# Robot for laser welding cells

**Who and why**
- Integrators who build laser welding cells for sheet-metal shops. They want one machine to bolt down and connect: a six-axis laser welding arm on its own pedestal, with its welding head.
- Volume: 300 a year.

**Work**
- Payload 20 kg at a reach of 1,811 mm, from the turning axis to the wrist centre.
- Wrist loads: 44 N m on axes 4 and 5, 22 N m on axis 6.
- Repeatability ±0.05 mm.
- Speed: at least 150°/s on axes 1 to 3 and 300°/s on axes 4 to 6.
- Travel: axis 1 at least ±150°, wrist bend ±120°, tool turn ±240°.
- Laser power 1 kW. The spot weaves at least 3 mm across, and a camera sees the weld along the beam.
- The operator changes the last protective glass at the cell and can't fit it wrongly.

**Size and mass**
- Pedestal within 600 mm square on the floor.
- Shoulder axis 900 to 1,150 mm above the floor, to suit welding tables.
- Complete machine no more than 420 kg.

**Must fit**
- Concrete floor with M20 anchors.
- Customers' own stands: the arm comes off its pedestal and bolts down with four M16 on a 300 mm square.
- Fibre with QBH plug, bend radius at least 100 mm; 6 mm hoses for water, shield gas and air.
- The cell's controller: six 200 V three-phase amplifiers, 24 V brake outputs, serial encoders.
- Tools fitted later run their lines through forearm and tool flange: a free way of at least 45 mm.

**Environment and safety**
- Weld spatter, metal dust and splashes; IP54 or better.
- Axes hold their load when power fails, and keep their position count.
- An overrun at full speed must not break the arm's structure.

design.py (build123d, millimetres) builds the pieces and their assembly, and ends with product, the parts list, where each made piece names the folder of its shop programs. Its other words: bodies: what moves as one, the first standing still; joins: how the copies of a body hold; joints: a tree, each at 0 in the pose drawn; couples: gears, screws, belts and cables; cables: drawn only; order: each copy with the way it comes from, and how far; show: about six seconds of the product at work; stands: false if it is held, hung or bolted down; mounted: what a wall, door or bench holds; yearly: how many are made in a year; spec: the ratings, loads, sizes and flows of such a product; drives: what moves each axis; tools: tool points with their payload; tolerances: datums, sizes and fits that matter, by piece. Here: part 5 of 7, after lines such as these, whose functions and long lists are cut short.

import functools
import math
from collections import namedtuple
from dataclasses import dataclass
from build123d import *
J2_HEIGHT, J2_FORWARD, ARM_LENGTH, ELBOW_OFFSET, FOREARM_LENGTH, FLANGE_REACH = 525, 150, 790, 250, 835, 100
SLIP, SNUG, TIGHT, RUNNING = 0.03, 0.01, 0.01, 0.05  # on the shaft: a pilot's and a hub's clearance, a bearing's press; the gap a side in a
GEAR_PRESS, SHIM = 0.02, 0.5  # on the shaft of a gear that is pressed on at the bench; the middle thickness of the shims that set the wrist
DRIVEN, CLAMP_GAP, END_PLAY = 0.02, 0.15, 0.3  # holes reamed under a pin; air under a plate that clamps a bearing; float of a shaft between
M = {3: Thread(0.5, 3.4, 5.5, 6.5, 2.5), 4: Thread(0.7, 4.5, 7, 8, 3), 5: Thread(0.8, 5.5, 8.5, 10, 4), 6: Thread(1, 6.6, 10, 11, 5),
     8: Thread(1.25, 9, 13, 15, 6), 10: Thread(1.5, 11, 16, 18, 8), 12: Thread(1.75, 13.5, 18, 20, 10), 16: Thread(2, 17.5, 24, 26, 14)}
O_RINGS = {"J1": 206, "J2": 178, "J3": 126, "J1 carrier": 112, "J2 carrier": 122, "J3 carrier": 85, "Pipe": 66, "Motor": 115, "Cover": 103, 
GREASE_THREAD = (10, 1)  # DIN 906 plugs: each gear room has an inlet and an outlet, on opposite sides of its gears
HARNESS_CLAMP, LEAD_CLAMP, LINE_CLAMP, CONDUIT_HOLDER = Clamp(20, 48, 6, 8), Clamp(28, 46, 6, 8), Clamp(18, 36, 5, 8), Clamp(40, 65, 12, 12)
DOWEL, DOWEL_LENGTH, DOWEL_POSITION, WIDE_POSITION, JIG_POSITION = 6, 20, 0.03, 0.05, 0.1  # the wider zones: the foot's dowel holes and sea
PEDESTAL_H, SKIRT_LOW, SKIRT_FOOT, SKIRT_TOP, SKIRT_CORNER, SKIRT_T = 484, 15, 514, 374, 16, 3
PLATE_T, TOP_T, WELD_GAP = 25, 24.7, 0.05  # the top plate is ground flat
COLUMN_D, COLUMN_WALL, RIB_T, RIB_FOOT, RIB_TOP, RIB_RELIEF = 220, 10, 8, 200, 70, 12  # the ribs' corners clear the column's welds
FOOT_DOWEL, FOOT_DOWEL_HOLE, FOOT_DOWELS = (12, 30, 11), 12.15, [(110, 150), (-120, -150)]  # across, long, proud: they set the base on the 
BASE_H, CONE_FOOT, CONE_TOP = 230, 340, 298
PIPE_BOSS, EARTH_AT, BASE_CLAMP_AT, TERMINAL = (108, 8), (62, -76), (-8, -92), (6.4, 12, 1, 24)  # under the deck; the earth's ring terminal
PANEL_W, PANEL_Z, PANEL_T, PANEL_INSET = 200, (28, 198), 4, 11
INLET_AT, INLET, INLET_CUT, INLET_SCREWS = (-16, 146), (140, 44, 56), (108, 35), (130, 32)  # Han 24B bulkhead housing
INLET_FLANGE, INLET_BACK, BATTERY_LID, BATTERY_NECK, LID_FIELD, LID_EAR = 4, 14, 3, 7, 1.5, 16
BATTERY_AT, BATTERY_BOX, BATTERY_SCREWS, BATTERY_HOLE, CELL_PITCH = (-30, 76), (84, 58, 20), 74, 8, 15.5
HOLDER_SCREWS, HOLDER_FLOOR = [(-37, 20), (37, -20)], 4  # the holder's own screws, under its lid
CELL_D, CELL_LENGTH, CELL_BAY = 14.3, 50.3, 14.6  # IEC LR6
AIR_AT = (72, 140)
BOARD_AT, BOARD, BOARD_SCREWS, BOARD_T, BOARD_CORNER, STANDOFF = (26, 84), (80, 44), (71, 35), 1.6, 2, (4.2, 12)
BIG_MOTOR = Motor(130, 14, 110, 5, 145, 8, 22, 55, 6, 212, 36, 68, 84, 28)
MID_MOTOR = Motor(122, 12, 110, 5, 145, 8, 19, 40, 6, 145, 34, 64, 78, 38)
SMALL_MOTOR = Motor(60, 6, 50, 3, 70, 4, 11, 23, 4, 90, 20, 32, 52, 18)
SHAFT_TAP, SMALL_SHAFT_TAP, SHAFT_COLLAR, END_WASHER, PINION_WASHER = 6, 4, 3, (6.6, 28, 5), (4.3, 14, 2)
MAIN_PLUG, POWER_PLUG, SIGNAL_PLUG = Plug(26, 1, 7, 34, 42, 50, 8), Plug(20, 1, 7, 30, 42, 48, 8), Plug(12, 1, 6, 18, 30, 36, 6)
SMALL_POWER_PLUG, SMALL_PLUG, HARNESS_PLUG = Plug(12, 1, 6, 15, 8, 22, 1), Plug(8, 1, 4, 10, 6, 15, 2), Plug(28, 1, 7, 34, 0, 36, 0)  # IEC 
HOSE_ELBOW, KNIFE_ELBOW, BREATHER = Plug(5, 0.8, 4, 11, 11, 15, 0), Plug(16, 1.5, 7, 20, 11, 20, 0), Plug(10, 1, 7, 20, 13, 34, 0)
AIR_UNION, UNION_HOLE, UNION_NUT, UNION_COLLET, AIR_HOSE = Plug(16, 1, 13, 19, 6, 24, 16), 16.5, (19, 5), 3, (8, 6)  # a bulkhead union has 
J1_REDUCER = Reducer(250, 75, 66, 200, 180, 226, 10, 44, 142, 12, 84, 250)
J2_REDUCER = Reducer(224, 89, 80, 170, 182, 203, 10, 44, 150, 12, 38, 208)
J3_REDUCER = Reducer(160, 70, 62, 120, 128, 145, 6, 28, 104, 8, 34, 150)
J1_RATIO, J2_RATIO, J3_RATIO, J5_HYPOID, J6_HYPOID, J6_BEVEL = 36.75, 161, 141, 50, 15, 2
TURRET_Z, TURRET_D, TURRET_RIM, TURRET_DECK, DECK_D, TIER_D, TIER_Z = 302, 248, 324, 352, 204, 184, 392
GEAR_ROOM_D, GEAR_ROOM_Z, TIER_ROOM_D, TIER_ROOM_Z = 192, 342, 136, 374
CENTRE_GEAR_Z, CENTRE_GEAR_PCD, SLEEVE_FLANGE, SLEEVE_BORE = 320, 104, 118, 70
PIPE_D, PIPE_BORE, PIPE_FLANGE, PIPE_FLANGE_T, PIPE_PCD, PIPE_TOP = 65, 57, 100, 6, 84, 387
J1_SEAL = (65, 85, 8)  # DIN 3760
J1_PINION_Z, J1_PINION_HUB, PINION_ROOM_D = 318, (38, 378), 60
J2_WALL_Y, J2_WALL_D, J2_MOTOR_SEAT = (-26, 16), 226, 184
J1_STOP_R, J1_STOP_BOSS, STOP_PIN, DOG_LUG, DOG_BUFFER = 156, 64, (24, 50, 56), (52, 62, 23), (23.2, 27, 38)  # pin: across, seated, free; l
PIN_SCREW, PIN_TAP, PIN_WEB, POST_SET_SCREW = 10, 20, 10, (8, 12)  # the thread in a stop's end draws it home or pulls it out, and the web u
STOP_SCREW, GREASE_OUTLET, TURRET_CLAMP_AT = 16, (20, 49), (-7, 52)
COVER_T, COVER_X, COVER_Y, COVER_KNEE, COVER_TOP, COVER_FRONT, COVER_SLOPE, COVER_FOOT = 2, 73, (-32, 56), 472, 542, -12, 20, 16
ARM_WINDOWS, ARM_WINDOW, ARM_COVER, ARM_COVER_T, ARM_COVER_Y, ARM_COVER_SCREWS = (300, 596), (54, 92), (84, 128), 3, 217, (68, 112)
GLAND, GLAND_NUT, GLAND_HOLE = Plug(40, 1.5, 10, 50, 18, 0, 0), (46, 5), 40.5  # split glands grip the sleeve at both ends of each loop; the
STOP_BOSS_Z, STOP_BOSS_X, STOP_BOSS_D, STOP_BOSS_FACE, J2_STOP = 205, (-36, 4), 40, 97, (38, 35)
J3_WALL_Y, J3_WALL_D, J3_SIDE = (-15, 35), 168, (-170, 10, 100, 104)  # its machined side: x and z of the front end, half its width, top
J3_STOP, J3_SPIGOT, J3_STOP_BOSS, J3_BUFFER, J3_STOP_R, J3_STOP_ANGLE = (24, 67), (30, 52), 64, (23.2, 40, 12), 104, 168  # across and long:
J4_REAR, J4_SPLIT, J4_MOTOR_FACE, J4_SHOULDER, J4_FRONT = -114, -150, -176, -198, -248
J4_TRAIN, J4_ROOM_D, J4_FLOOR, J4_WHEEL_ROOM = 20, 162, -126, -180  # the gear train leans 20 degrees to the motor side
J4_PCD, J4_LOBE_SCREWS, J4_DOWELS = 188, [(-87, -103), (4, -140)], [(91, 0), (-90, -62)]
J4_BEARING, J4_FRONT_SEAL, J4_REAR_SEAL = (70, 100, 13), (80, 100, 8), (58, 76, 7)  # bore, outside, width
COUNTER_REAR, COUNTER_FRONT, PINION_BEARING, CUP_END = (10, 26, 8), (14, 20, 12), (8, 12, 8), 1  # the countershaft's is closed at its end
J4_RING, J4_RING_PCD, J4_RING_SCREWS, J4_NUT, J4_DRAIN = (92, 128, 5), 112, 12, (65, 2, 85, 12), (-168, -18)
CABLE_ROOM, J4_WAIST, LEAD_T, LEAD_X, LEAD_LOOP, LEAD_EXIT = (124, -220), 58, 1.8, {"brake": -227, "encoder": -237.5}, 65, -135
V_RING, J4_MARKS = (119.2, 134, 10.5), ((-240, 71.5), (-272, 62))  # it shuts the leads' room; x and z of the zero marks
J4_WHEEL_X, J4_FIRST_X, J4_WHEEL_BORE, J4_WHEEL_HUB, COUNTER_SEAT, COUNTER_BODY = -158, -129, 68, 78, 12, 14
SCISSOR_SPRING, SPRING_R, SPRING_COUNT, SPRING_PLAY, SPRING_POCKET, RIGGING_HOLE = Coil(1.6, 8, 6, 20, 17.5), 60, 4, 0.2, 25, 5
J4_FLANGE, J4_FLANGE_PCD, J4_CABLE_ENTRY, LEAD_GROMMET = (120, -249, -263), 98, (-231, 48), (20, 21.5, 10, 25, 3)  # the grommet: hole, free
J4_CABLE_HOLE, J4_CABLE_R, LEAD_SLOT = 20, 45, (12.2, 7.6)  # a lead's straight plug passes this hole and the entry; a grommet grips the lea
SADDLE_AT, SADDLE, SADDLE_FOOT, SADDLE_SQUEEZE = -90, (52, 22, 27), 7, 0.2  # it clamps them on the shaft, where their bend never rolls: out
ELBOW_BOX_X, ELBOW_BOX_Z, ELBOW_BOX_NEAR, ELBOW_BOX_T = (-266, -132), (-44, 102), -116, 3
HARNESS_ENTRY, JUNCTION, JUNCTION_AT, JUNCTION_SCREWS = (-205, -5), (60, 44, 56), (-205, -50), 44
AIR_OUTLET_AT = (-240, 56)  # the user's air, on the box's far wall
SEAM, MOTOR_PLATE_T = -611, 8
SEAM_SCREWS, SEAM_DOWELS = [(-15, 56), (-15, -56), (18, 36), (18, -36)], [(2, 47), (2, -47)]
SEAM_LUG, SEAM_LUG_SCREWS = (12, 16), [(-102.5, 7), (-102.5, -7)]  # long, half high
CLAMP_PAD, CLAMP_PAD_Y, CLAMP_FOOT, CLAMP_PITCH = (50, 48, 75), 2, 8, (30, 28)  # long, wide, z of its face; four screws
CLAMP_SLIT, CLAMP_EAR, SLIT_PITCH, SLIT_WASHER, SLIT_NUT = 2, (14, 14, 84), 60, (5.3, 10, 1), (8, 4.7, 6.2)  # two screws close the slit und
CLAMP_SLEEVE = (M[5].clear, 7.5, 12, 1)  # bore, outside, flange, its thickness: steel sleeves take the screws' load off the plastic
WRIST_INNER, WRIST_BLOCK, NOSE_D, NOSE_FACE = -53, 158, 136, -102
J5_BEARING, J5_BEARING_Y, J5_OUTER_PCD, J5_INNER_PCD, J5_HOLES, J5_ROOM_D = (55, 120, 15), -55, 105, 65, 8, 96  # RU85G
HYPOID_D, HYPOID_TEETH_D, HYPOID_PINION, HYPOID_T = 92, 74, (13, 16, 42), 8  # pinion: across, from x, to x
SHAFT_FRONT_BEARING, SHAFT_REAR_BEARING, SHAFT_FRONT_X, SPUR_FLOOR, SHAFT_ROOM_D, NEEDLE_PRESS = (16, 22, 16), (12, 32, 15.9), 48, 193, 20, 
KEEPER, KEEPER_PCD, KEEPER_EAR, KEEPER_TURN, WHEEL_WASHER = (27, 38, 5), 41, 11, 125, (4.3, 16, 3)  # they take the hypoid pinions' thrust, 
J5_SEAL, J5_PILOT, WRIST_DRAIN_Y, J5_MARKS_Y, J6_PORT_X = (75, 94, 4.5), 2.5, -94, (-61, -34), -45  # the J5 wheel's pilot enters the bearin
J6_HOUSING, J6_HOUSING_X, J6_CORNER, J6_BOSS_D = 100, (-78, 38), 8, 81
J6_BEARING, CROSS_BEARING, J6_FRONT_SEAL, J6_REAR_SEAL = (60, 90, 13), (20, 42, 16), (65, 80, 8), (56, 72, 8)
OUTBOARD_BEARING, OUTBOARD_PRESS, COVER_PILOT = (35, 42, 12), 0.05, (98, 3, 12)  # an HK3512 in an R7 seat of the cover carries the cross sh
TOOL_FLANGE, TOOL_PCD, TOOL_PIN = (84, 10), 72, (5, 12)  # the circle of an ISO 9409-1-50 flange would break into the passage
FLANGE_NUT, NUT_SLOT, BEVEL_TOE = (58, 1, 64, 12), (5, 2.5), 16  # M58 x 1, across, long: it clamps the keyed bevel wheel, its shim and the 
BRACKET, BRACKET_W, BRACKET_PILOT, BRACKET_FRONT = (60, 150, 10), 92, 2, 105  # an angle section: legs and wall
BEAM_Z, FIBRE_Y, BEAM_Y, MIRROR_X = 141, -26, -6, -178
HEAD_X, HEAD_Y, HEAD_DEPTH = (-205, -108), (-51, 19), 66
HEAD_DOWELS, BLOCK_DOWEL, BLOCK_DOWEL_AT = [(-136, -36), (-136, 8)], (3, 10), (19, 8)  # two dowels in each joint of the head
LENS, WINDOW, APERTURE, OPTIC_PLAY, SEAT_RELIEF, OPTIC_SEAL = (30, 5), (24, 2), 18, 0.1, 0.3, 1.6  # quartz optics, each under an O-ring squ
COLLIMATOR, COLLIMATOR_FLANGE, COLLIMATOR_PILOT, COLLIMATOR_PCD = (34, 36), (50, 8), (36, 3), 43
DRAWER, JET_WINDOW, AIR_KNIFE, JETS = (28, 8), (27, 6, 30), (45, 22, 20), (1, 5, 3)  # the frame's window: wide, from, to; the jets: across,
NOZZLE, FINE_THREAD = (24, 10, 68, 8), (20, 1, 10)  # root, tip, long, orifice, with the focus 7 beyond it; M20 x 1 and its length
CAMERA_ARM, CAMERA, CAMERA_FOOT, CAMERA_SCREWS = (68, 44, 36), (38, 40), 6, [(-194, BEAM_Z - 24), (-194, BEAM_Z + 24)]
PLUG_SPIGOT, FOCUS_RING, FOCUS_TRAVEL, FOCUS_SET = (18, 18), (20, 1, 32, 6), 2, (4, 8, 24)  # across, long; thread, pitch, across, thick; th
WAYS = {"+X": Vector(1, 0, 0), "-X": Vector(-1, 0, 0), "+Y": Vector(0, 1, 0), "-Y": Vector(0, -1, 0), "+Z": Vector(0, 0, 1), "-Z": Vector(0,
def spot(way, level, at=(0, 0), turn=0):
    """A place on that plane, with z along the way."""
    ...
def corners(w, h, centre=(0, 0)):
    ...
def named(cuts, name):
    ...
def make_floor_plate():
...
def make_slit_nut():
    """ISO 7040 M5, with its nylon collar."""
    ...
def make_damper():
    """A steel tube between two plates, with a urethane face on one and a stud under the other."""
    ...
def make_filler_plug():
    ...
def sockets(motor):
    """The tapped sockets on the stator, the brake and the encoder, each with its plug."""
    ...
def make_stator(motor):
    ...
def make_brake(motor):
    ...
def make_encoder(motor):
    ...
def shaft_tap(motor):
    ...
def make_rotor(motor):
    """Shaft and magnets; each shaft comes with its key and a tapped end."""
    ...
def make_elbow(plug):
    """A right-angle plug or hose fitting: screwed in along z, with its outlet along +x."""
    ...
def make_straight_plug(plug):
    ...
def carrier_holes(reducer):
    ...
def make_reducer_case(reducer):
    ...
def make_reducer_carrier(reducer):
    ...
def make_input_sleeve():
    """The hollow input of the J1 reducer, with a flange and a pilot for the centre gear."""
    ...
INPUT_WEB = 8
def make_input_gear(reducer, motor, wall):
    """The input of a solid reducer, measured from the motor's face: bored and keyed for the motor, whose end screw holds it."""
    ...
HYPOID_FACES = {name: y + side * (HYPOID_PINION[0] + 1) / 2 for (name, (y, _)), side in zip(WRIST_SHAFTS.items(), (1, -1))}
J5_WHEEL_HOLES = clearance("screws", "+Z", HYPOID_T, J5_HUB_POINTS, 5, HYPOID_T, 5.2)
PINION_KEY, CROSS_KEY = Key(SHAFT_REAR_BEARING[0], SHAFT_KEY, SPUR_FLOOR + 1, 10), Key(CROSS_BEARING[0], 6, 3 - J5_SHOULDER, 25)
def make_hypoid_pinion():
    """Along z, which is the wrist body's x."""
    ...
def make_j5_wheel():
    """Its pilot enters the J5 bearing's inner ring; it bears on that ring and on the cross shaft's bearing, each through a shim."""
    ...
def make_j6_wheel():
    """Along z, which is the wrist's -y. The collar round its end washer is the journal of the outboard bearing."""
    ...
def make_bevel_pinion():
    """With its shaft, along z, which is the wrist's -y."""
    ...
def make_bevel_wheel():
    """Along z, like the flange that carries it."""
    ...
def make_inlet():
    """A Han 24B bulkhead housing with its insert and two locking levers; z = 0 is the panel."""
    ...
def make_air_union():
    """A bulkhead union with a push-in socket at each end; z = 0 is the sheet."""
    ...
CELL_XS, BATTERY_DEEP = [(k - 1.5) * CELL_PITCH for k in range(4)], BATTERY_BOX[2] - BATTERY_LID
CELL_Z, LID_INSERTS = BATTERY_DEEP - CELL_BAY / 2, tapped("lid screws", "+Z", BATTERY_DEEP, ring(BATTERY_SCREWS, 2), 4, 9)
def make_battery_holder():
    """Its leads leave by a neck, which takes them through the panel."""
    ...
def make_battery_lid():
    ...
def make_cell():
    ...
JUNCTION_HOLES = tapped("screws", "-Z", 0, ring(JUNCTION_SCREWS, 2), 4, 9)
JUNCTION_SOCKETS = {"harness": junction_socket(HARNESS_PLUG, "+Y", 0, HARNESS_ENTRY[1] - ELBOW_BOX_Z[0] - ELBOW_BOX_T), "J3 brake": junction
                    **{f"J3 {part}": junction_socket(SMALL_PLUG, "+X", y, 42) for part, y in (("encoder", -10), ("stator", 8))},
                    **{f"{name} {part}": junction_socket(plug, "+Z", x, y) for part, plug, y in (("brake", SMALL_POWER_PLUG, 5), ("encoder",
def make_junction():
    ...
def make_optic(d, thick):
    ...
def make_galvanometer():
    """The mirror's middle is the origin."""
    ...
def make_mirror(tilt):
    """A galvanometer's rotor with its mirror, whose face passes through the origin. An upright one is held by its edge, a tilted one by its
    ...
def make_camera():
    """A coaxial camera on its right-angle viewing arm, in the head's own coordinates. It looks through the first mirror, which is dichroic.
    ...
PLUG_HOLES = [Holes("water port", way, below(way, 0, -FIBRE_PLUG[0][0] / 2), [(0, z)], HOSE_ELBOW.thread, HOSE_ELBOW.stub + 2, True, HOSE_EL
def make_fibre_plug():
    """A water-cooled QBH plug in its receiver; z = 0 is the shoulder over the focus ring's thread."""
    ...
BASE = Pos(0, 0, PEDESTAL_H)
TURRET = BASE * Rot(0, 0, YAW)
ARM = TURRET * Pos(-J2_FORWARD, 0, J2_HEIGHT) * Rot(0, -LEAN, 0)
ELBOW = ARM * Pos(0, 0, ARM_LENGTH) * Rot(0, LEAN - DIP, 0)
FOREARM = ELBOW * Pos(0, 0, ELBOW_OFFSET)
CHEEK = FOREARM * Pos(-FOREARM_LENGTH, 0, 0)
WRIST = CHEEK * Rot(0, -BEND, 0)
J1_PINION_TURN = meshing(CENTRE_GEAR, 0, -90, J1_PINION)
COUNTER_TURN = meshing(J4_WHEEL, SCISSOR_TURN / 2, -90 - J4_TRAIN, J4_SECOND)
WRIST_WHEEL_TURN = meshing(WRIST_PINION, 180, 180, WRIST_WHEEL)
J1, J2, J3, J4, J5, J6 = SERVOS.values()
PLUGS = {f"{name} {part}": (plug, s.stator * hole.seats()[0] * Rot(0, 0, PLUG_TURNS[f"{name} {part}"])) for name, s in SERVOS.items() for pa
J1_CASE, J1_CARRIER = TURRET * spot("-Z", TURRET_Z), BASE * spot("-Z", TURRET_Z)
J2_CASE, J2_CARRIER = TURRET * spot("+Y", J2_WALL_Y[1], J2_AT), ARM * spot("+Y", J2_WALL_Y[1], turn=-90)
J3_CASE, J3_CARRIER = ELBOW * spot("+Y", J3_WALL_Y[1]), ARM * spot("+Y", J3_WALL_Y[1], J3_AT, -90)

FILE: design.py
J1_PINION_PLACE = TURRET * spot("+Z", J1_PINION_Z, J1_MOTOR_AT, J1_PINION_TURN)
J4_AXIS, COUNTER_AXIS = FOREARM * spot("-X", 0), FOREARM * spot("-X", 0, COUNTER_AT, -COUNTER_TURN)
PINION_AXES = {name: CHEEK * spot("+X", 0, at, WRIST_WHEEL_TURN) for name, at in WRIST_SHAFTS.items()}
WRIST_WHEELS = [CHEEK * spot("-X", WRIST_WHEEL_X, at, -WRIST_WHEEL_TURN) for at in WRIST_SHAFTS.values()]
CROSS_AXIS, J6_AXIS, WRIST_COVER_PLACE = WRIST * spot("-Y", 0), WRIST * spot("-X", 0, turn=180), CHEEK * spot("-Y", NOSE_FACE)
PANEL, BATTERY = BASE * spot("-Y", PANEL_OUTSIDE), BASE * spot("-Y", PANEL_OUTSIDE, BATTERY_AT)
BOARD_PLACE = BASE * spot("+Y", PANEL_OUTSIDE + STANDOFF[1], BOARD_AT, 180)
ARM_COVERS = [ARM * spot("+Y", ARM_COVER_Y, (0, z)) for z in ARM_WINDOWS]
JUNCTION_PLACE = ELBOW * spot("+Z", ELBOW_BOX_Z[0] + ELBOW_BOX_T, JUNCTION_AT)
COLLIMATOR_PLACE = WRIST * spot("+X", HEAD_X[1], FIBRE_AT)
GALVOS = [WRIST * spot("+Z", BEAM_Z, (MIRROR_X, FIBRE_Y)), WRIST * spot("+Y", BEAM_Y, (MIRROR_X, BEAM_Z))]
JUNCTION_PLUGS = {name: (plug, JUNCTION_PLACE * hole.seats()[0]) for name, (plug, hole) in JUNCTION_SOCKETS.items()}


def seats(frame, cuts, name, lift=0):
    return [frame * place for place in named(cuts, name).seats(lift)]


def along(place, *heights):
    return [place * Pos(0, 0, z) for z in heights]


POST_PLACE, DOG_PLACE = BASE * spot("-Z", BASE_H + STOP_PIN[2], (-J1_STOP_R, 0)), TURRET * spot("-Z", TURRET_Z + STOP_PIN[1], (0, J1_STOP_R))
DAMPERS = [*seats(TURRET, TURRET_CUTS, "rear stop"), *seats(TURRET, TURRET_CUTS, "front stop")]
HARNESS_CLAMPS = [seats(frame, cuts, "harness clamp")[0] * Rot(0, 0, turn) for frame, cuts, turn in ((BASE, BASE_CUTS, 90), (TURRET, TURRET_CUTS, 104))]
LEAD_CLAMPS = [seats(frame, cuts, "lead clamp")[0] * Rot(0, 0, turn) for frame, cuts, turn in ((BASE, BASE_CUTS, 110), (TURRET, TURRET_CUTS, 45))]
EARTH_PLACES = [seats(frame, cuts, "earth screw")[0] * Rot(0, 0, turn) for frame, cuts, turn in ((BASE, BASE_CUTS, 100), (ARM, ARM_CUTS, 90))]
AIR_UNIONS = [PANEL * Pos(AIR_AT) * Rot(0, 0, 30), ELBOW * spot("+Y", J3_WALL_Y[1] + ELBOW_BOX_T, AIR_OUTLET_AT)]
J3_STOP_PLACE = ELBOW * spot("+Y", J3_WALL_Y[1], J3_STOP_AT)
GLANDS = [*(place * Pos(0, 0, ARM_COVER_T) for place in ARM_COVERS), ELBOW * spot("+Y", J3_WALL_Y[1] + ELBOW_BOX_T, HARNESS_ENTRY)]
MOTOR_O_RINGS = [frame * named(cuts, f"{name} motor O-ring").seat for name, frame, cuts in (("J1", TURRET, TURRET_CUTS), ("J2", TURRET, TURRET_CUTS), ("J3", ELBOW, ELBOW_CUTS))]
KEEPERS = [CHEEK * spot("+X", SPUR_FLOOR, at, KEEPER_TURNS[name]) for name, at in WRIST_SHAFTS.items()]
# Each optic lies on the floor of its seat: the face that closes the seat, with z into it.
LENS_SEATS = [WRIST * spot("-X", HEAD_X[1] - COLLIMATOR_PILOT[1], FIBRE_AT), WRIST * spot("-X", HEAD_X[0], BEAM_AT)]
WINDOW_SEATS = [WRIST * spot("-X", FOCUS_END, BEAM_AT), WRIST * spot("-X", LENS_FLOOR, BEAM_AT)]
J2_STOP_PLACE, HOLDER_PLACE = ARM * spot("-Y", STOP_BOSS_FACE, (STOP_BOSS_X[1], STOP_BOSS_Z)), seats(ARM, ARM_CUTS, "conduit holder")[0] * Rot(0, 0, 90)
J4_BEARING_PLACE = J4_AXIS * Pos(0, 0, -J4_WHEEL_ROOM)
COUNTER_BEARINGS = along(COUNTER_AXIS, -J4_FLOOR - COUNTER_REAR[2], -J4_WHEEL_ROOM)
SCISSOR_SPRINGS = [J4_AXIS * Rot(0, 0, angle) * Pos(SPRING_R, SCISSOR_SPRING.fitted / 2, -J4_WHEEL_X) * Rot(90, 0, 0) for angle in SPRING_ANGLES]

SADDLE_PLACE, PINION_WASHERS = FOREARM * spot("+X", J4_FLANGE[1], turn=SADDLE_AT), [s.rotor * Pos(0, 0, SMALL_MOTOR.shaft_h) for s in (J5, J6)]
LEAD_GROMMETS = [seats(FOREARM, J4_HOUSING_CUTS, "cable entry", -0.5)[0], FOREARM * spot("+X", J4_FLANGE[1], J4_CABLE_WAY, LEAD_EXIT + 90)]
FRONT_BEARINGS = [place * Pos(0, 0, SHAFT_FRONT_X) for place in PINION_AXES.values()]
REAR_BEARINGS = [place * Pos(0, 0, SPUR_FLOOR - SHAFT_REAR_BEARING[2]) for place in PINION_AXES.values()]
END_WASHERS = [J1_PINION_PLACE * Pos(0, 0, J1_SHAFT_END) * Rot(180, 0, 0), CROSS_AXIS * Pos(0, 0, HYPOID_T - HYPOID_FACES["J6"])]
WHEEL_WASHERS = [place * Pos(0, 0, WHEEL_RECESS[1]) * Rot(180, 0, 0) for place in WRIST_WHEELS]
HOSE_ELBOWS = [seats(WRIST, cuts, name)[0] for cuts, name in ((HEAD_CUTS, "water out"), (HEAD_CUTS, "water in"), (JET_CUTS, "gas inlet"))]
HOSE_ELBOWS[1] *= Rot(0, 0, -90)  # the supply comes down from the line clamp
HOSE_ELBOWS[2] *= Rot(0, 0, -35)  # the gas hose passes beside the drawer
SLIT_BACKS = [FOREARM * seat * Pos(0, 0, -CLAMP_EAR[0]) * Rot(180, 0, 0) for seat in SLIT_SEATS]
LINE_CLAMP_PLACE, FIBRE_PLUG_PLACE = seats(WRIST, HEAD_CUTS, "line clamp")[0], COLLIMATOR_PLACE * Pos(0, 0, COLLIMATOR[1] + FOCUS_RING[3] + FOCUS_TRAVEL)
HOSE_ELBOWS += [FIBRE_PLUG_PLACE * Plane(hole.seats()[0].position, x_dir=(0, 0, -1), z_dir=WAYS[hole.way]).location for hole in PLUG_HOLES]
KNIFE_ELBOW_PLACE = seats(WRIST, KNIFE_CUTS, "air inlet")[0] * Rot(0, 0, -70)

# Each kind of screw: its standard, size and length, and where its heads bear.
Screws = namedtuple("Screws", "standard size length places")
CAP, BUTTON_HEAD, SET = "ISO4762", "ISO7380", "ISO4026"
SCREWS = {
    "Foot bolt": Screws("DIN7984", 16, 35, seats(BASE, BASE_CUTS, "foot bolts")),
    "Pipe screw": Screws(CAP, 5, 16, seats(BASE, PIPE_CUTS, "screws")),
    "J1 carrier screw": Screws(CAP, 12, 40, seats(BASE, BASE_CUTS, "carrier screws")),
    "Panel screw": Screws(BUTTON_HEAD, 6, 12, seats(BASE, BASE_CUTS, "panel screws", PANEL_T)),
    "Inlet screw": Screws(CAP, 4, 8, [PANEL * Pos(*at, INLET_FLANGE) for at in INLET_POINTS]),
    "Holder screw": Screws(CAP, 4, 8, [PANEL * Pos(*at, HOLDER_FLOOR) for at in BATTERY_POINTS]),
    "Battery screw": Screws(BUTTON_HEAD, 4, 10, [BATTERY * place for place in LID_INSERTS.seats(BATTERY_LID)]),
    "Board screw": Screws(CAP, 3, 6, [BOARD_PLACE * Pos(*at, BOARD_T) for at in corners(*BOARD_SCREWS)]),
    "Earth screw": Screws(CAP, 6, 10, [place * Pos(0, 0, TERMINAL[2]) for place in EARTH_PLACES]),
    "Drain plug": Screws(SET, GREASE_THREAD[0], 8, seats(BASE, BASE_CUTS, "J1 drain")),
    "Turret grease plug": Screws(SET, GREASE_THREAD[0], 8, [seats(TURRET, TURRET_CUTS, name)[0] for name in ("grease inlet", "grease outlet", "J2 inlet")]),
    "Centre gear screw with thread lock": Screws(CAP, 6, 20, seats(TURRET * Pos(0, 0, CENTRE_GEAR_Z), CENTRE_GEAR_CUTS, "screws")),
    "J1 case screw": Screws(CAP, 10, 60, seats(TURRET, TURRET_CUTS, "J1 case screws", J1_REDUCER.case_grip)),
    "J1 motor screw": Screws(CAP, 8, 25, seats(TURRET, TURRET_CUTS, "J1 motor screws", BIG_MOTOR.plate)),
    "End screw with thread lock": Screws(CAP, 6, 20, [place * Pos(0, 0, END_WASHER[2]) for place in END_WASHERS]),
    "Cable cover screw": Screws(BUTTON_HEAD, 5, 10, seats(TURRET, TURRET_CUTS, "cover screws", COVER_T)),
    "J2 case screw": Screws(CAP, 10, 60, seats(TURRET, TURRET_CUTS, "J2 case screws", J2_REDUCER.case_grip)),
    "J2 motor screw": Screws(CAP, 8, 25, seats(TURRET, TURRET_CUTS, "J2 motor screws", BIG_MOTOR.plate)),
    "Input gear screw with thread lock": Screws(CAP, 6, 20, [s.rotor * Pos(0, 0, s.motor.shaft_h + INPUT_WEB) for s in (J2, J3)]),
    "J2 carrier screw": Screws(CAP, 12, 45, seats(ARM, ARM_CUTS, "J2 carrier screws")),
    "Grease plug": Screws(SET, GREASE_THREAD[0], 8, seats(ARM, ARM_CUTS, "J2 grease ports") + seats(ARM, ARM_CUTS, "J3 grease ports")),
    "J4 grease plug": Screws(SET, GREASE_THREAD[0], 8, seats(FOREARM, J4_HOUSING_CUTS, "drain", -0.5)),
    "J3 grease plug": Screws(SET, GREASE_THREAD[0], 8, seats(ELBOW, ELBOW_CUTS, "J3 inlet")),
    "Wrist grease plug": Screws(SET, GREASE_THREAD[0], 8, seats(CHEEK, WRIST_CUTS, "drain", -0.5) + seats(WRIST, J6_HOUSING_CUTS, "inlet") + seats(WRIST, J6_HOUSING_CUTS, "outlet")),
    "Post set screw": Screws(SET, *POST_SET_SCREW, [BASE * spot("-X", -J1_STOP_R - (STOP_PIN[0] - SLIP) / 2 - POST_SET_SCREW[1], (0, POST_SET_Z))]),
    "Dog screw": Screws(CAP, PIN_SCREW, 25, seats(TURRET, TURRET_CUTS, "screw of the dog")),
    "J3 stop screw": Screws(CAP, PIN_SCREW, 25, seats(ELBOW, ELBOW_CUTS, "screw of the J3 stop")),
    "J2 stop screw": Screws(CAP, STOP_SCREW, 55, along(J2_STOP_PLACE, J2_STOP[1] - STOP_SCREW)),
    "Arm cover screw": Screws(BUTTON_HEAD, 5, 12, seats(ARM, ARM_CUTS, "cover screws", ARM_COVER_T)),
    "J3 carrier screw": Screws(CAP, 8, 30, seats(ARM, ARM_CUTS, "J3 carrier screws")),
    "J3 case screw": Screws(CAP, 6, 40, seats(ELBOW, ELBOW_CUTS, "J3 case screws", J3_REDUCER.case_grip)),
    "J3 motor screw": Screws(CAP, 8, 25, seats(ELBOW, ELBOW_CUTS, "J3 motor screws", MID_MOTOR.plate)),
    "Box screw": Screws(BUTTON_HEAD, 5, 12, seats(ELBOW, ELBOW_CUTS, "box screws", ELBOW_BOX_T)),
    "Junction screw": Screws(BUTTON_HEAD, 4, 10, seats(JUNCTION_PLACE, [JUNCTION_HOLES], "screws", ELBOW_BOX_T)),
    "Rim screw": Screws(CAP, 6, 55, seats(FOREARM, J4_HOUSING_CUTS, "rim screws")),
    "Lobe screw": Screws(CAP, 6, 40, seats(FOREARM, J4_HOUSING_CUTS, "lobe screws")),
    "Ring screw with thread lock": Screws(BUTTON_HEAD, 5, 16, seats(FOREARM, J4_HOUSING_CUTS, "ring screws", J4_RING[2] + CLAMP_GAP)),
    "J4 motor screw": Screws(CAP, 4, 12, seats(FOREARM, J4_HOUSING_CUTS, "motor screws", SMALL_MOTOR.plate)),
    "J4 flange screw": Screws(CAP, 6, 20, seats(J4_AXIS, J4_SHAFT_CUTS, "flange screws")),
    "Saddle screw with thread lock": Screws(CAP, 4, 20, [SADDLE_PLACE * Pos(J4_CABLE_R, 0, SADDLE_FOOT)]),
    "J4 pinion screw with thread lock": Screws(CAP, SMALL_SHAFT_TAP, 45, along(J4.rotor, J4_PINION_END)),
    "Wrist pinion screw with thread lock": Screws(CAP, SMALL_SHAFT_TAP, 10, [place * Pos(0, 0, PINION_WASHER[2]) for place in PINION_WASHERS]),
    "Side cover screw": Screws(CAP, 4, 16, seats(FOREARM, LID_CUTS, "screws")),
    "Clamp screw": Screws(CAP, 5, 20, seats(FOREARM, FOREARM_CUTS, "clamp screws", CLAMP_FOOT + CLAMP_SLEEVE[3])),
    "Slit screw": Screws(CAP, 5, 25, [FOREARM * seat * Pos(0, 0, SLIT_WASHER[2]) for seat in SLIT_SEATS]),
    "Wrist motor screw": Screws(CAP, 4, 12, seats(FOREARM, MOTOR_PLATE_CUTS, "motor screws", SMALL_MOTOR.plate)),
    "Wrist screw": Screws(CAP, 8, 80, seats(FOREARM, FOREARM_CUTS, "wrist screws", MOTOR_FACE - WRIST_BLOCK)),
    "Lug screw": Screws(CAP, 6, 30, seats(CHEEK, WRIST_CUTS, "lug screws", MOTOR_PLATE_T + SEAM_LUG[0])),
    "Keeper screw with thread lock": Screws(BUTTON_HEAD, 4, 12, seats(CHEEK, WRIST_CUTS, "keeper screws", KEEPER[2] + CLAMP_GAP)),
    "Wheel screw with thread lock": Screws(CAP, 4, 12, [place * Pos(0, 0, WHEEL_WASHER[2]) for place in WHEEL_WASHERS]),
    "J5 bearing screw": Screws(CAP, 5, 20, seats(CHEEK, WRIST_CUTS, "bearing screws", J5_BEARING[2] - J5_OUTER_HOLES.sink[1])),
    "Wrist cover screw": Screws(CAP, 4, 12, seats(WRIST_COVER_PLACE, WRIST_COVER_CUTS, "screws")),
    "J5 wheel screw with thread lock": Screws(CAP, 5, 25, seats(WRIST * spot("-Y", J5_SHOULDER), [J5_WHEEL_HOLES], "screws")),
    "Seal plate screw": Screws(CAP, 5, 16, seats(WRIST, SEAL_PLATE_CUTS, "screws")),
    "Tool screw with thread lock": Screws(CAP, 5, 12, seats(WRIST, BRACKET_CUTS, "flange screws")),
    "Head screw": Screws(CAP, 5, 20, seats(WRIST, HEAD_CUTS, "bracket screws", BRACKET[2])),
    "Collimator screw": Screws(CAP, 4, 16, seats(WRIST, HEAD_CUTS, "collimator screws", COLLIMATOR_FLANGE[1])),
    "Focus set screw": Screws(SET, *FOCUS_SET[:2], [COLLIMATOR_PLACE * spot("+X", (PLUG_SPIGOT[0] - SLIP) / 2 + FOCUS_SET[1], (0, FOCUS_SET[2]))]),
    "Galvanometer set screw": Screws(SET, 4, 12, [WRIST * spot("-Y", FIBRE_Y - GALVO_FLAT_R - 12, (MIRROR_X, BEAM_Z + GALVO_SET)), WRIST * spot("+Z", BEAM_Z + GALVO_FLAT_R + 12, (MIRROR_X, BEAM_Y + GALVO_SET))]),
    "Camera screw": Screws(CAP, 4, 12, seats(WRIST, HEAD_CUTS, "camera screws", CAMERA_FOOT)),
    "Block screw": Screws(CAP, 4, 70, seats(WRIST, WINDOW_CUTS, "screws")),
    "Frame screw": Screws(CAP, 4, 70, seats(WRIST, JET_CUTS, "screws")),
    "Knife screw": Screws(CAP, 4, 25, seats(WRIST, KNIFE_CUTS, "screws")),
    "Drawer set screw": Screws(SET, 4, 8, [WRIST * spot("-Y", BEAM_Y - DRAWER[0] / 2 + OPTIC_PLAY - 8, *named(WINDOW_CUTS, "set screw").points)]),
}


def screwed(name):
    standard, size, length, places = SCREWS[name]
    return [place * make_screw(standard, size, length) for place in places]


if __name__ == "__main__":
    rib, skirt, stop_pin, terminal, arm_cover, cell = make_rib(), make_skirt(), make_stop_pin(), make_terminal(), make_arm_cover(), make_cell()
    wrist_pinion, wrist_wheel, hypoid_pinion, keeper, galvanometer = make_wrist_pinion(), make_wrist_wheel(), make_hypoid_pinion(), make_keeper(), make_galvanometer()
    lens, window, clamp_sleeve, motor_o_ring, lens_o_ring = make_optic(*LENS), make_optic(*WINDOW), make_clamp_sleeve(), *(make_o_ring(O_RINGS[name]) for name in ("Motor", "Lens"))
    damper, grommet, spring, air_union = make_damper(), make_lead_grommet(), make_scissor_spring(), make_air_union()
    assembly = Compound(children=[
        Pos(0, 0, 0) * make_floor_plate(),  # Floor plate-1
        Pos(0, 0, PLATE_T) * make_column(),  # Column-1
        *[Rot(0, 0, turn) * Pos(COLUMN_D / 2, RIB_T / 2, PLATE_T) * Rot(90, 0, 0) * rib for turn in range(45, 360, 90)],  # Rib
        Pos(0, 0, PEDESTAL_H - TOP_T) * make_top_plate(),  # Top plate-1
        *[Rot(0, 0, turn) * skirt for turn in (0, 180)],  # Skirt
        *[BASE * Pos(*at, FOOT_DOWEL[2] - FOOT_DOWEL[1]) * make_dowel(*FOOT_DOWEL[:2]) for at in FOOT_DOWELS],  # Foot dowel
        BASE * make_base(),  # Base-1
        *screwed("Foot bolt"),  # Foot bolt
        *[place * terminal for place in EARTH_PLACES],  # Earth terminal
        *screwed("Earth screw"),  # Earth screw
        *[place * make_clamp(HARNESS_CLAMP) for place in HARNESS_CLAMPS],  # Harness clamp
        *[place * make_clamp(LEAD_CLAMP) for place in LEAD_CLAMPS],  # Lead clamp
        *screwed("Drain plug"),  # Drain plug
        BASE * named(BASE_CUTS, "pipe O-ring").seat * make_o_ring(O_RINGS["Pipe"]),  # Pipe O-ring-1
        BASE * named(BASE_CUTS, "carrier O-ring").seat * make_o_ring(O_RINGS["J1 carrier"]),  # J1 carrier O-ring-1
        BASE * make_cable_pipe(),  # Cable pipe-1
        *screwed("Pipe screw"),  # Pipe screw
        BASE * Pos(0, 0, PIPE_TOP) * make_pipe_bush(),  # Pipe bush-1
        BASE * make_panel_seal(),  # Panel seal-1
        BASE * make_connector_panel(),  # Connector panel-1
        *screwed("Panel screw"),  # Panel screw
        PANEL * Pos(INLET_AT) * make_inlet(),  # Inlet-1
        *screwed("Inlet screw"),  # Inlet screw
        *[place * air_union for place in AIR_UNIONS],  # Air union
        *[place * Pos(0, 0, -sheet - UNION_NUT[1]) * make_thin_nut(AIR_UNION.thread, *UNION_NUT) for place, sheet in zip(AIR_UNIONS, (PANEL_T, ELBOW_BOX_T))],  # Union nut
        BATTERY * make_battery_holder(),  # Battery holder-1
        *screwed("Holder screw"),  # Holder screw
        *[BATTERY * Pos(x, 0, CELL_Z) * Rot(90 + 180 * k, 0, 0) * Pos(0, 0, -CELL_LENGTH / 2) * cell for k, x in enumerate(CELL_XS)],  # Cell
        BATTERY * Pos(0, 0, BATTERY_DEEP) * make_battery_lid(),  # Battery lid-1
        *screwed("Battery screw"),  # Battery screw
        *[BASE * spot("+Y", PANEL_OUTSIDE, at) * make_washer(3, *STANDOFF) for at in BOARD_POINTS],  # Stand-off
        BOARD_PLACE * make_battery_board(),  # Battery board-1
        *screwed("Board screw"),  # Board screw
        *[place * stop_pin for place in (POST_PLACE, DOG_PLACE)],  # Stop pin
        *screwed("Post set screw"),  # Post set screw
        *screwed("Dog screw"),  # Dog screw
        *[place * damper for place in DAMPERS],  # Crash damper
        DOG_PLACE * Pos(0, 0, STOP_PIN_LENGTH - DOG_BUFFER[2] - 1) * make_washer(*DOG_BUFFER),  # Dog buffer-1
        J1_CARRIER * make_reducer_carrier(J1_REDUCER),  # J1 carrier-1
        *screwed("J1 carrier screw"),  # J1 carrier screw
        J1_CASE * make_reducer_case(J1_REDUCER),  # J1 case-1
        *screwed("J1 case screw"),  # J1 case screw
        J1_CASE * make_input_sleeve(),  # J1 input sleeve-1
        TURRET * Pos(0, 0, CENTRE_GEAR_Z) * make_centre_gear(),  # Centre gear-1
        *screwed("Centre gear screw with thread lock"),  # Centre gear screw with thread lock
        TURRET * make_turret(),  # Turret-1
        TURRET * named(TURRET_CUTS, "J1 O-ring").seat * make_o_ring(O_RINGS["J1"]),  # J1 O-ring-1
        TURRET * spot("-Z", TIER_ROOM_Z + J1_SEAL[2]) * make_lip_seal(J1_SEAL),  # J1 seal-1
        *screwed("Turret grease plug"),  # Turret grease plug
        *[place * motor_o_ring for place in MOTOR_O_RINGS],  # Motor O-ring
        *[s.stator * make_stator(BIG_MOTOR) for s in (J1, J2)],  # Main stator
        *[s.stator * make_brake(BIG_MOTOR) for s in (J1, J2)],  # Main brake

        *[s.stator * make_encoder(BIG_MOTOR) for s in (J1, J2)],  # Main encoder
        *[s.rotor * make_rotor(BIG_MOTOR) for s in (J1, J2)],  # Main rotor
        *[PLUGS[name][1] * make_elbow(MAIN_PLUG) for name in ("J1 brake", "J2 brake")],  # Main power plug
        *[PLUGS[name][1] * make_elbow(SIGNAL_PLUG) for name in ("J1 encoder", "J2 encoder")],  # Main signal plug
        *screwed("J1 motor screw"),  # J1 motor screw
        *screwed("J2 motor screw"),  # J2 motor screw
        J1_PINION_PLACE * make_j1_pinion(),  # J1 pinion-1
        *[place * make_washer(*END_WASHER) for place in END_WASHERS],  # End washer
        *screwed("End screw with thread lock"),  # End screw with thread lock
        TURRET * make_cable_cover(),  # Cable cover-1
        *screwed("Cable cover screw"),  # Cable cover screw
        TURRET * named(TURRET_CUTS, "J2 O-ring").seat * make_o_ring(O_RINGS["J2"]),  # J2 O-ring-1
        J2_CASE * make_reducer_case(J2_REDUCER),  # J2 case-1
        *screwed("J2 case screw"),  # J2 case screw
        J2.rotor * make_input_gear(J2_REDUCER, BIG_MOTOR, J2_WALL_Y),  # J2 input gear-1
        *screwed("Input gear screw with thread lock"),  # Input gear screw with thread lock
        J2_CARRIER * make_reducer_carrier(J2_REDUCER),  # J2 carrier-1
        *screwed("J2 carrier screw"),  # J2 carrier screw
        ARM * make_lower_arm(),  # Lower arm-1
        ARM * named(ARM_CUTS, "J2 O-ring").seat * make_o_ring(O_RINGS["J2 carrier"]),  # J2 carrier O-ring-1
        ARM * named(ARM_CUTS, "J3 O-ring").seat * make_o_ring(O_RINGS["J3 carrier"]),  # J3 carrier O-ring-1
        *screwed("Grease plug"),  # Grease plug
        HOLDER_PLACE * make_clamp(CONDUIT_HOLDER),  # Conduit holder-1
        J2_STOP_PLACE * make_j2_stop(),  # J2 stop-1
        *screwed("J2 stop screw"),  # J2 stop screw
        *[place * arm_cover for place in ARM_COVERS],  # Arm cover
        *[place * make_gland() for place in GLANDS],  # Harness gland
        *[place * Pos(0, 0, -ARM_COVER_T - GLAND_NUT[1]) * make_thin_nut(GLAND.thread, *GLAND_NUT) for place in GLANDS],  # Gland nut
        *screwed("Arm cover screw"),  # Arm cover screw
        J3_CARRIER * make_reducer_carrier(J3_REDUCER),  # J3 carrier-1
        *screwed("J3 carrier screw"),  # J3 carrier screw
        J3_CASE * make_reducer_case(J3_REDUCER),  # J3 case-1
        *screwed("J3 case screw"),  # J3 case screw
        J3.rotor * make_input_gear(J3_REDUCER, MID_MOTOR, J3_WALL_Y),  # J3 input gear-1
        ELBOW * named(ELBOW_CUTS, "J3 O-ring").seat * make_o_ring(O_RINGS["J3"]),  # J3 O-ring-1
        ELBOW * make_elbow_casing(),  # Elbow casing-1
        J3.stator * make_stator(MID_MOTOR),  # Elbow stator-1
        J3.stator * make_brake(MID_MOTOR),  # Elbow brake-1
        J3.stator * make_encoder(MID_MOTOR),  # Elbow encoder-1
        J3.rotor * make_rotor(MID_MOTOR),  # Elbow rotor-1
        PLUGS["J3 brake"][1] * make_elbow(POWER_PLUG),  # Elbow power plug-1
        *[PLUGS[name][1] * make_elbow(SIGNAL_PLUG) for name in ("J3 encoder", "J3 stator")],  # Elbow signal plug
        *screwed("J3 motor screw"),  # J3 motor screw
        ELBOW * make_elbow_box(),  # Elbow box-1
        *screwed("Box screw"),  # Box screw
        J3_STOP_PLACE * make_j3_stop(),  # J3 stop-1
        J3_STOP_PLACE * Pos(0, 0, J3_STOP[1] - J3_BUFFER[2] - 1) * make_washer(*J3_BUFFER),  # J3 buffer-1
        *screwed("J3 stop screw"),  # J3 stop screw
        *screwed("J3 grease plug"),  # J3 grease plug
        JUNCTION_PLACE * make_junction(),  # Junction-1
        *screwed("Junction screw"),  # Junction screw
        JUNCTION_PLUGS["harness"][1] * make_straight_plug(HARNESS_PLUG),  # Harness plug-1
        JUNCTION_PLUGS["J3 brake"][1] * make_straight_plug(POWER_PLUG),  # J3 lead plug-1
        *[place * make_straight_plug(plug) for plug, place in JUNCTION_PLUGS.values() if plug is SMALL_POWER_PLUG],  # Power lead plug
        *[place * make_straight_plug(plug) for plug, place in JUNCTION_PLUGS.values() if plug is SMALL_PLUG],  # Signal lead plug
        FOREARM * spot("-X", J4_REAR - 2) * make_lip_seal(J4_REAR_SEAL),  # J4 rear seal-1
        FOREARM * make_j4_housing(),  # J4 housing-1
        *[FOREARM * spot("+X", J4_SPLIT - DOWEL_LENGTH / 2, at) * make_dowel(DOWEL, DOWEL_LENGTH) for at in J4_DOWELS],  # Housing dowel
        *screwed("Rim screw"),  # Rim screw
        *screwed("Lobe screw"),  # Lobe screw
        seats(FOREARM, J4_HOUSING_CUTS, "breather")[0] * make_elbow(BREATHER),  # Breather-1
        *screwed("J4 grease plug"),  # J4 grease plug
        *[place * grommet for place in LEAD_GROMMETS],  # Lead grommet
        FOREARM * spot("+X", J4_SEAL_X - J4_FRONT_SEAL[2]) * make_lip_seal(J4_FRONT_SEAL),  # J4 front seal-1
        J4_BEARING_PLACE * make_bearing(J4_BEARING, False),  # J4 bearing outer ring-1
        J4_BEARING_PLACE * make_bearing(J4_BEARING, True),  # J4 bearing inner ring-1
        FOREARM * spot("+X", J4_WHEEL_ROOM) * make_bearing_ring(),  # Bearing ring-1
        *screwed("Ring screw with thread lock"),  # Ring screw with thread lock
        J4_AXIS * make_j4_shaft(),  # J4 shaft-1
        *screwed("J4 flange screw"),  # J4 flange screw
        SADDLE_PLACE * make_lead_saddle(),  # Lead saddle-1
        *screwed("Saddle screw with thread lock"),  # Saddle screw with thread lock
        J4_AXIS * Pos(0, 0, -J4_FRONT) * make_face_seal(V_RING),  # V-ring-1
        J4_AXIS * make_key(J4_KEY),  # J4 key-1
        J4_AXIS * Pos(0, 0, -J4_WHEEL_X) * make_j4_wheel(),  # J4 wheel-1
        J4_AXIS * Pos(0, 0, SCISSOR_Z) * Rot(0, 0, -SCISSOR_TURN) * make_j4_scissor_wheel(),  # J4 scissor wheel-1
        *[place * spring for place in SCISSOR_SPRINGS],  # Scissor spring
        J4_AXIS * Pos(0, 0, J4_NUT_FACE) * Rot(180, 0, 0) * make_locknut(J4_NUT),  # Locknut-1
        COUNTER_AXIS * make_countershaft(),  # Countershaft-1
        COUNTER_AXIS * make_key(COUNTER_KEY),  # Countershaft key-1
        COUNTER_AXIS * Pos(0, 0, COUNTER_SHOULDER) * Rot(180, 0, 0) * make_j4_first_wheel(),  # J4 first wheel-1
        COUNTER_BEARINGS[0] * make_bearing(COUNTER_REAR, False),  # Countershaft rear outer ring-1
        COUNTER_BEARINGS[0] * make_bearing(COUNTER_REAR, True),  # Countershaft rear inner ring-1
        COUNTER_BEARINGS[1] * make_needle_cup(),  # Countershaft needle bearing-1
        FOREARM * spot("+X", J4_FLOOR, J4_MOTOR_AT) * make_washer(*PINION_BEARING),  # Pinion needle bearing-1
        *[s.stator * make_stator(SMALL_MOTOR) for s in (J4, J5, J6)],  # Small stator
        *[s.stator * make_brake(SMALL_MOTOR) for s in (J4, J5, J6)],  # Small brake
        *[s.stator * make_encoder(SMALL_MOTOR) for s in (J4, J5, J6)],  # Small encoder
        *[s.rotor * make_rotor(SMALL_MOTOR) for s in (J4, J5, J6)],  # Small rotor
        *[place * make_elbow(plug) for plug, place in PLUGS.values() if plug is SMALL_PLUG],  # Small plug
        *[place * make_elbow(plug) for plug, place in PLUGS.values() if plug is SMALL_POWER_PLUG],  # Small power plug
        J4.rotor * make_j4_pinion(),  # J4 pinion-1
        *screwed("J4 pinion screw with thread lock"),  # J4 pinion screw with thread lock
        *[s.rotor * wrist_pinion for s in (J5, J6)],  # Wrist pinion
        *[place * make_washer(*PINION_WASHER) for place in PINION_WASHERS],  # Pinion washer
        *screwed("Wrist pinion screw with thread lock"),  # Wrist pinion screw with thread lock
        *screwed("J4 motor screw"),  # J4 motor screw
        *screwed("Wrist motor screw"),  # Wrist motor screw
        FOREARM * make_forearm(),  # Forearm-1
        FOREARM * make_centre_pipe(),  # Centre pipe-1
        FOREARM * make_forearm_cover(),  # Forearm cover-1
        *screwed("Side cover screw"),  # Side cover screw
        FOREARM * make_conduit_clamp(),  # Conduit clamp-1
        *[place * clamp_sleeve for place in seats(FOREARM, FOREARM_CUTS, "clamp screws")],  # Clamp sleeve
        *screwed("Clamp screw"),  # Clamp screw
        *screwed("Slit screw"),  # Slit screw
        *[place * make_washer(*SLIT_WASHER) for place in (*(FOREARM * seat for seat in SLIT_SEATS), *SLIT_BACKS)],  # Slit washer
        *[place * Pos(0, 0, SLIT_WASHER[2]) * make_slit_nut() for place in SLIT_BACKS],  # Slit nut
        FOREARM * make_motor_plate(),  # Motor plate-1
        *[FOREARM * spot("+X", SEAM - (DOWEL_LENGTH + MOTOR_PLATE_T) / 2, at) * make_dowel(DOWEL, DOWEL_LENGTH) for at in SEAM_DOWELS],  # Wrist dowel
        CHEEK * make_wrist_body(),  # Wrist body-1
        *screwed("Wrist screw"),  # Wrist screw
        *screwed("Lug screw"),  # Lug screw
        PINION_AXES["J5"] * hypoid_pinion,  # J5 hypoid pinion-1
        PINION_AXES["J6"] * hypoid_pinion,  # J6 hypoid pinion-1
        *[place * make_washer(*SHAFT_FRONT_BEARING) for place in FRONT_BEARINGS],  # Needle bearing
        *[place * Pos(0, 0, -SHIM) * make_shim("Pinion") for place in REAR_BEARINGS],  # Pinion shim
        *[place * make_bearing(SHAFT_REAR_BEARING, False) for place in REAR_BEARINGS],  # Rear outer ring
        *[place * make_bearing(SHAFT_REAR_BEARING, True) for place in REAR_BEARINGS],  # Rear inner ring
        *[place * keeper for place in KEEPERS],  # Keeper
        *screwed("Keeper screw with thread lock"),  # Keeper screw with thread lock
        *[place * make_key(PINION_KEY) for place in PINION_AXES.values()],  # Pinion key
        *[place * wrist_wheel for place in WRIST_WHEELS],  # Wrist wheel
        *[place * make_washer(*WHEEL_WASHER) for place in WHEEL_WASHERS],  # Wheel washer
        *screwed("Wheel screw with thread lock"),  # Wheel screw with thread lock
        CHEEK * spot("+Y", J5_SHOULDER) * make_j5_bearing(False),  # J5 bearing outer ring-1
        WRIST * spot("+Y", J5_SHOULDER) * make_j5_bearing(True),  # J5 bearing inner ring-1
        *screwed("J5 bearing screw"),  # J5 bearing screw
        CHEEK * named(WRIST_CUTS, "cover O-ring").seat * make_o_ring(O_RINGS["Cover"]),  # Cover O-ring-1
        WRIST_COVER_PLACE * make_wrist_cover(),  # Wrist cover-1
        WRIST_COVER_PLACE * Pos(0, 0, COVER_ROOM[1]) * make_washer(*OUTBOARD_BEARING),  # Outboard needle bearing-1
        *screwed("Wrist cover screw"),  # Wrist cover screw
        seats(WRIST_COVER_PLACE, WRIST_COVER_CUTS, "filler")[0] * make_filler_plug(),  # Filler plug-1
        WRIST * make_j6_housing(),  # J6 housing-1
        WRIST * spot("+Y", J5_BEARING_Y) * make_face_seal(J5_SEAL),  # J5 seal-1
        *screwed("Wrist grease plug"),  # Wrist grease plug
        CROSS_AXIS * Pos(0, 0, -J5_SHOULDER) * make_shim("J5 wheel"),  # J5 wheel shim-1
        CROSS_AXIS * Pos(0, 0, -J5_SHOULDER) * make_shim("Cross bearing"),  # Cross bearing shim-1
        *[place * make_shim("Cross shaft") for place in along(CROSS_AXIS, -J5_SHOULDER - CROSS_BEARING[2] - SHIM, -J5_SHOULDER)],  # Cross shaft shim
        CROSS_AXIS * Pos(0, 0, -J5_SHOULDER) * make_j5_wheel(),  # J5 hypoid wheel-1
        *screwed("J5 wheel screw with thread lock"),  # J5 wheel screw with thread lock
        CROSS_AXIS * make_bevel_pinion(),  # Bevel pinion-1
        CROSS_AXIS * Pos(0, 0, -J5_SHOULDER - CROSS_BEARING[2]) * make_bearing(CROSS_BEARING, False),  # Cross shaft outer ring-1
        CROSS_AXIS * Pos(0, 0, -J5_SHOULDER - CROSS_BEARING[2]) * make_bearing(CROSS_BEARING, True),  # Cross shaft inner ring-1
        CROSS_AXIS * make_key(CROSS_KEY),  # Cross shaft key-1
        CROSS_AXIS * make_j6_wheel(),  # J6 hypoid wheel-1
        J6_AXIS * Pos(0, 0, -J6_HOUSING_X[1]) * make_lip_seal(J6_REAR_SEAL),  # J6 rear seal-1
        J6_AXIS * make_bevel_wheel(),  # Bevel wheel-1
        J6_AXIS * Pos(0, 0, -J6_BEARING_BACK - SHIM) * make_shim("Bevel wheel"),  # Bevel wheel shim-1
        J6_AXIS * make_key(FLANGE_KEY),  # Flange key-1
        J6_AXIS * Pos(0, 0, BEVEL_TOE - FLANGE_NUT[3]) * make_flange_nut(),  # Flange nut-1
        J6_AXIS * Pos(0, 0, -J6_BEARING_BACK) * make_bearing(J6_BEARING, False),  # J6 bearing outer ring-1
        J6_AXIS * Pos(0, 0, -J6_BEARING_BACK) * make_bearing(J6_BEARING, True),  # J6 bearing inner ring-1
        WRIST * make_seal_plate(),  # Seal plate-1
        WRIST * spot("+X", SEAL_PLATE_FRONT) * make_lip_seal(J6_FRONT_SEAL),  # J6 front seal-1
        *screwed("Seal plate screw"),  # Seal plate screw
        J6_AXIS * make_tool_flange(),  # Tool flange-1
        J6_AXIS * Pos(*TOOL_PIN_AT, FLANGE_REACH - TOOL_PIN[1] / 2) * make_dowel(*TOOL_PIN),  # Tool pin-1
        WRIST * make_head_bracket(),  # Head bracket-1
        *screwed("Tool screw with thread lock"),  # Tool screw with thread lock
        WRIST * make_head_body(),  # Head body-1
        *screwed("Head screw"),  # Head screw
        *[WRIST * spot("+Z", BRACKET_FRONT - TOOL_PIN[1] / 2, at) * make_dowel(*TOOL_PIN) for at in HEAD_DOWELS],  # Head dowel
        *[WRIST * spot("+X", x - BLOCK_DOWEL[1] / 2, at) * make_dowel(*BLOCK_DOWEL) for x, points in BLOCK_DOWELS.items() for at in points],  # Block dowel
        LENS_SEATS[0] * Pos(0, 0, OPTIC_SEAL) * lens,  # Collimating lens-1
        *[place * Pos(0, 0, OPTIC_SEAL / 2) * lens_o_ring for place in LENS_SEATS],  # Lens O-ring
        COLLIMATOR_PLACE * make_collimator(),  # Collimator-1
        *screwed("Collimator screw"),  # Collimator screw
        FIBRE_PLUG_PLACE * make_fibre_plug(),  # Fibre plug-1
        COLLIMATOR_PLACE * Pos(0, 0, COLLIMATOR[1]) * make_locknut(FOCUS_RING),  # Focus ring-1
        *screwed("Focus set screw"),  # Focus set screw
        LINE_CLAMP_PLACE * make_clamp(LINE_CLAMP),  # Line clamp-1
        *[place * galvanometer for place in GALVOS],  # Galvanometer
        GALVOS[0] * Rot(0, 0, 45) * make_mirror(0),  # First mirror-1
        GALVOS[1] * make_mirror(135),  # Second mirror-1
        *screwed("Galvanometer set screw"),  # Galvanometer set screw
        WRIST * make_camera(),  # Camera-1
        *screwed("Camera screw"),  # Camera screw
        LENS_SEATS[1] * Pos(0, 0, OPTIC_SEAL) * lens,  # Focusing lens-1
        WRIST * make_focus_block(),  # Focus block-1
        WRIST * make_window_block(),  # Window block-1
        *screwed("Block screw"),  # Block screw
        WRIST * make_window_drawer(),  # Window drawer-1
        *screwed("Drawer set screw"),  # Drawer set screw
        *[place * Pos(0, 0, OPTIC_SEAL) * window for place in WINDOW_SEATS],  # Window
        WINDOW_SEATS[0] * Pos(0, 0, OPTIC_SEAL / 2) * make_o_ring(O_RINGS["Drawer"]),  # Drawer O-ring-1
        WINDOW_SEATS[1] * Pos(0, 0, OPTIC_SEAL / 2) * make_o_ring(O_RINGS["Window"]),  # Window O-ring-1
        seats(WRIST, DRAWER_CUTS, "knob")[0] * make_knob(),  # Drawer knob-1
        WRIST * make_jet_frame(),  # Jet frame-1
        WRIST * spot("-X", WINDOW_END - GAS_SLEEVE_SEAT, BEAM_AT) * make_gas_sleeve(),  # Gas sleeve-1
        *screwed("Frame screw"),  # Frame screw
        WRIST * make_air_knife(),  # Air knife-1
        *screwed("Knife screw"),  # Knife screw
        *[place * make_elbow(HOSE_ELBOW) for place in HOSE_ELBOWS],  # Hose elbow
        KNIFE_ELBOW_PLACE * make_elbow(KNIFE_ELBOW),  # Knife elbow-1
        WRIST * spot("-X", JET_END, BEAM_AT) * make_nozzle(),  # Nozzle-1
    ])


# ======== The product ========

ORANGE, BLACK, SILVER = "#e88016 paint", "black paint", "#8e8e8e paint"
STEEL, GEAR_STEEL, SHAFT_STEEL, CAST_ALLOY, ALLOY = "mild steel S235", "case-hardening steel 16MnCr5", "alloy steel 42CrMo4", "aluminium A356", "aluminium 6061-T6"
BAR_STEEL, SPRING_STEEL, DUCTILE_IRON, BRASS, PLASTIC = "steel C45", "spring steel", "ductile iron", "brass C360", "PA12"

MADE = {
    (STEEL, ORANGE): ["Skirt", "Arm cover", "Elbow box"], (STEEL, BLACK): ["Floor plate", "Column", "Rib", "Top plate", "Connector panel"], (STEEL, SILVER): ["Cable cover"],
    (STEEL, "steel"): ["Bearing ring", "Keeper"], (BAR_STEEL, "blackened steel"): ["Cable pipe", "Stop pin"], (BAR_STEEL, ORANGE): ["J2 stop", "J3 stop"], (BAR_STEEL, "steel"): ["Flange nut"],
    (DUCTILE_IRON, BLACK): ["Base"], (DUCTILE_IRON, SILVER): ["Turret"], (DUCTILE_IRON, ORANGE): ["Lower arm"],
    (CAST_ALLOY, ORANGE): ["Elbow casing", "J4 housing", "Forearm", "Forearm cover", "Wrist body", "J6 housing"],
    (GEAR_STEEL, "steel"): ["Centre gear", "J1 pinion", "J4 wheel", "J4 scissor wheel", "J4 first wheel", "Countershaft", "J4 pinion", "Wrist pinion", "Wrist wheel"],
    (SHAFT_STEEL, ORANGE): ["J4 shaft", "Tool flange"], (ALLOY, ORANGE): ["Motor plate", "Wrist cover", "Seal plate", "Head bracket"],
    (ALLOY, "aluminium"): ["Head body", "Collimator", "Focus block", "Window block", "Window drawer", "Jet frame", "Air knife", "Centre pipe"],
    ("copper", "copper"): ["Nozzle"], (BRASS, "brass"): ["Gas sleeve"], (PLASTIC, "white plastic"): ["Conduit clamp", "Lead saddle"], (SPRING_STEEL, "steel"): ["Scissor spring"], ("FR4", "green plastic"): ["Battery board"],
}
PAINTED_OVER = ("J2 stop screw", "J2 case screw", "J3 case screw", "J3 motor screw", "Side cover screw", "Wrist cover screw", "Head screw", "Arm cover screw", "Box screw", "Junction screw")
PLANNED_THREADS = {"Nozzle": [{"male": True, "d": FINE_THREAD[0], "pitch": FINE_THREAD[1], "from": [0, 0, NOZZLE_RELIEF[1]], "to": [0, 0, 1 - FINE_THREAD[2]]}],
                   "Jet frame": named(JET_CUTS, "nozzle").threads,
                   **{name: [{"male": male, "d": FLANGE_NUT[0], "pitch": FLANGE_NUT[1], "from": [0, 0, a], "to": [0, 0, b]}] for name, male, (a, b) in (("Tool flange", True, FLANGE_THREAD), ("Flange nut", False, (0, FLANGE_NUT[3])))}}


def bought(name, finish, material, grams=None, threads=()):
    return {"bought": name, "finish": finish, "material": material, **({"grams": grams} if grams else {}), **({"threads": list(threads)} if threads else {})}


def male(d, pitch, length):
    return [{"male": True, "d": d, "pitch": pitch, "from": [0, 0, 0], "to": [0, 0, -length]}]


def female(d, pitch, length):
    return [{"male": False, "d": d, "pitch": pitch, "from": [0, 0, 0], "to": [0, 0, length]}]


def motor_pieces(prefix, motor, name, finish, grams):
    holes = {part: hole.threads for part, (_, hole) in sockets(motor).items()} | {"rotor": shaft_tap(motor).threads}
    return {f"{prefix} {part}": bought(name, "steel" if part == "rotor" else finish, "steel", mass, holes.get(part, ())) for part, mass in zip(("stator", "brake", "encoder", "rotor"), grams)}


def reducer_pieces(joint, reducer, name, finish, drive, grams, threads=()):
    return {f"{joint} case": bought(name, finish, "steel", grams[0]), f"{joint} carrier": bought(name, finish, "steel", grams[1], carrier_holes(reducer).threads),
            f"{joint} {drive}": bought(name, "steel", "steel", grams[2], threads)}


def ring_pieces(prefix, name, listed=False):
    return {f"{prefix} {side} ring": {"bought": name} if listed else bought(name, "steel", "bearing steel 100Cr6") for side in ("outer", "inner")}


def elbow_piece(plug, name, finish, grams, material="zinc"):
    return bought(name, finish, material, grams, male(plug.thread, plug.pitch, plug.stub))


def size_of(size):
    return " x ".join(f"{v:g}" for v in size)


J5_SET, J6_SET, BEVEL_SET = f"hypoid reducer set {J5_HYPOID}:1, lapped", f"hypoid reducer set {J6_HYPOID}:1, lapped", f"spiral bevel reducer set {J6_BEVEL}:1, lapped"
SCANNER = "galvanometer motor with mirror 15 V 1 A"
PIECES = {
    **{name: {"folder": name.lower().replace(" ", "_"), "material": material, "finish": finish, **({"threads": PLANNED_THREADS[name]} if name in PLANNED_THREADS else {})}
       for (material, finish), names in MADE.items() for name in names},
    **{name: {"bought": f"{s.standard} M{s.size}x{s.length}", **({"finish": ORANGE} if name in PAINTED_OVER else {})} for name, s in SCREWS.items()},
    "Foot bolt": bought("low head cap screw DIN 7984 M16x35", "blackened steel", "steel", threads=male(16, M[16].pitch, SCREWS["Foot bolt"].length)),
    **{name: bought("taper plug DIN 906 M10 x 1", finish, "steel", threads=male(*GREASE_THREAD, SCREWS[name].length))
       for name, finish in (("Drain plug", "zinc steel"), ("Turret grease plug", SILVER), ("Grease plug", ORANGE), ("J3 grease plug", ORANGE), ("J4 grease plug", ORANGE), ("Wrist grease plug", ORANGE))},
    **motor_pieces("Main", BIG_MOTOR, "AC servo motor 200 V 3 kW 9.5 N m with 24 V 12 N m brake and absolute encoder", SILVER, (7600, 2100, 400, 3400)),
    **motor_pieces("Elbow", MID_MOTOR, "AC servo motor 200 V 1.2 kW 4 N m with 24 V 6 N m brake and absolute encoder", ORANGE, (3900, 1400, 400, 1800)),
    **motor_pieces("Small", SMALL_MOTOR, "AC servo motor 200 V 400 W 1.3 N m with 24 V 1.5 N m brake and absolute encoder", ORANGE, (850, 350, 100, 400)),
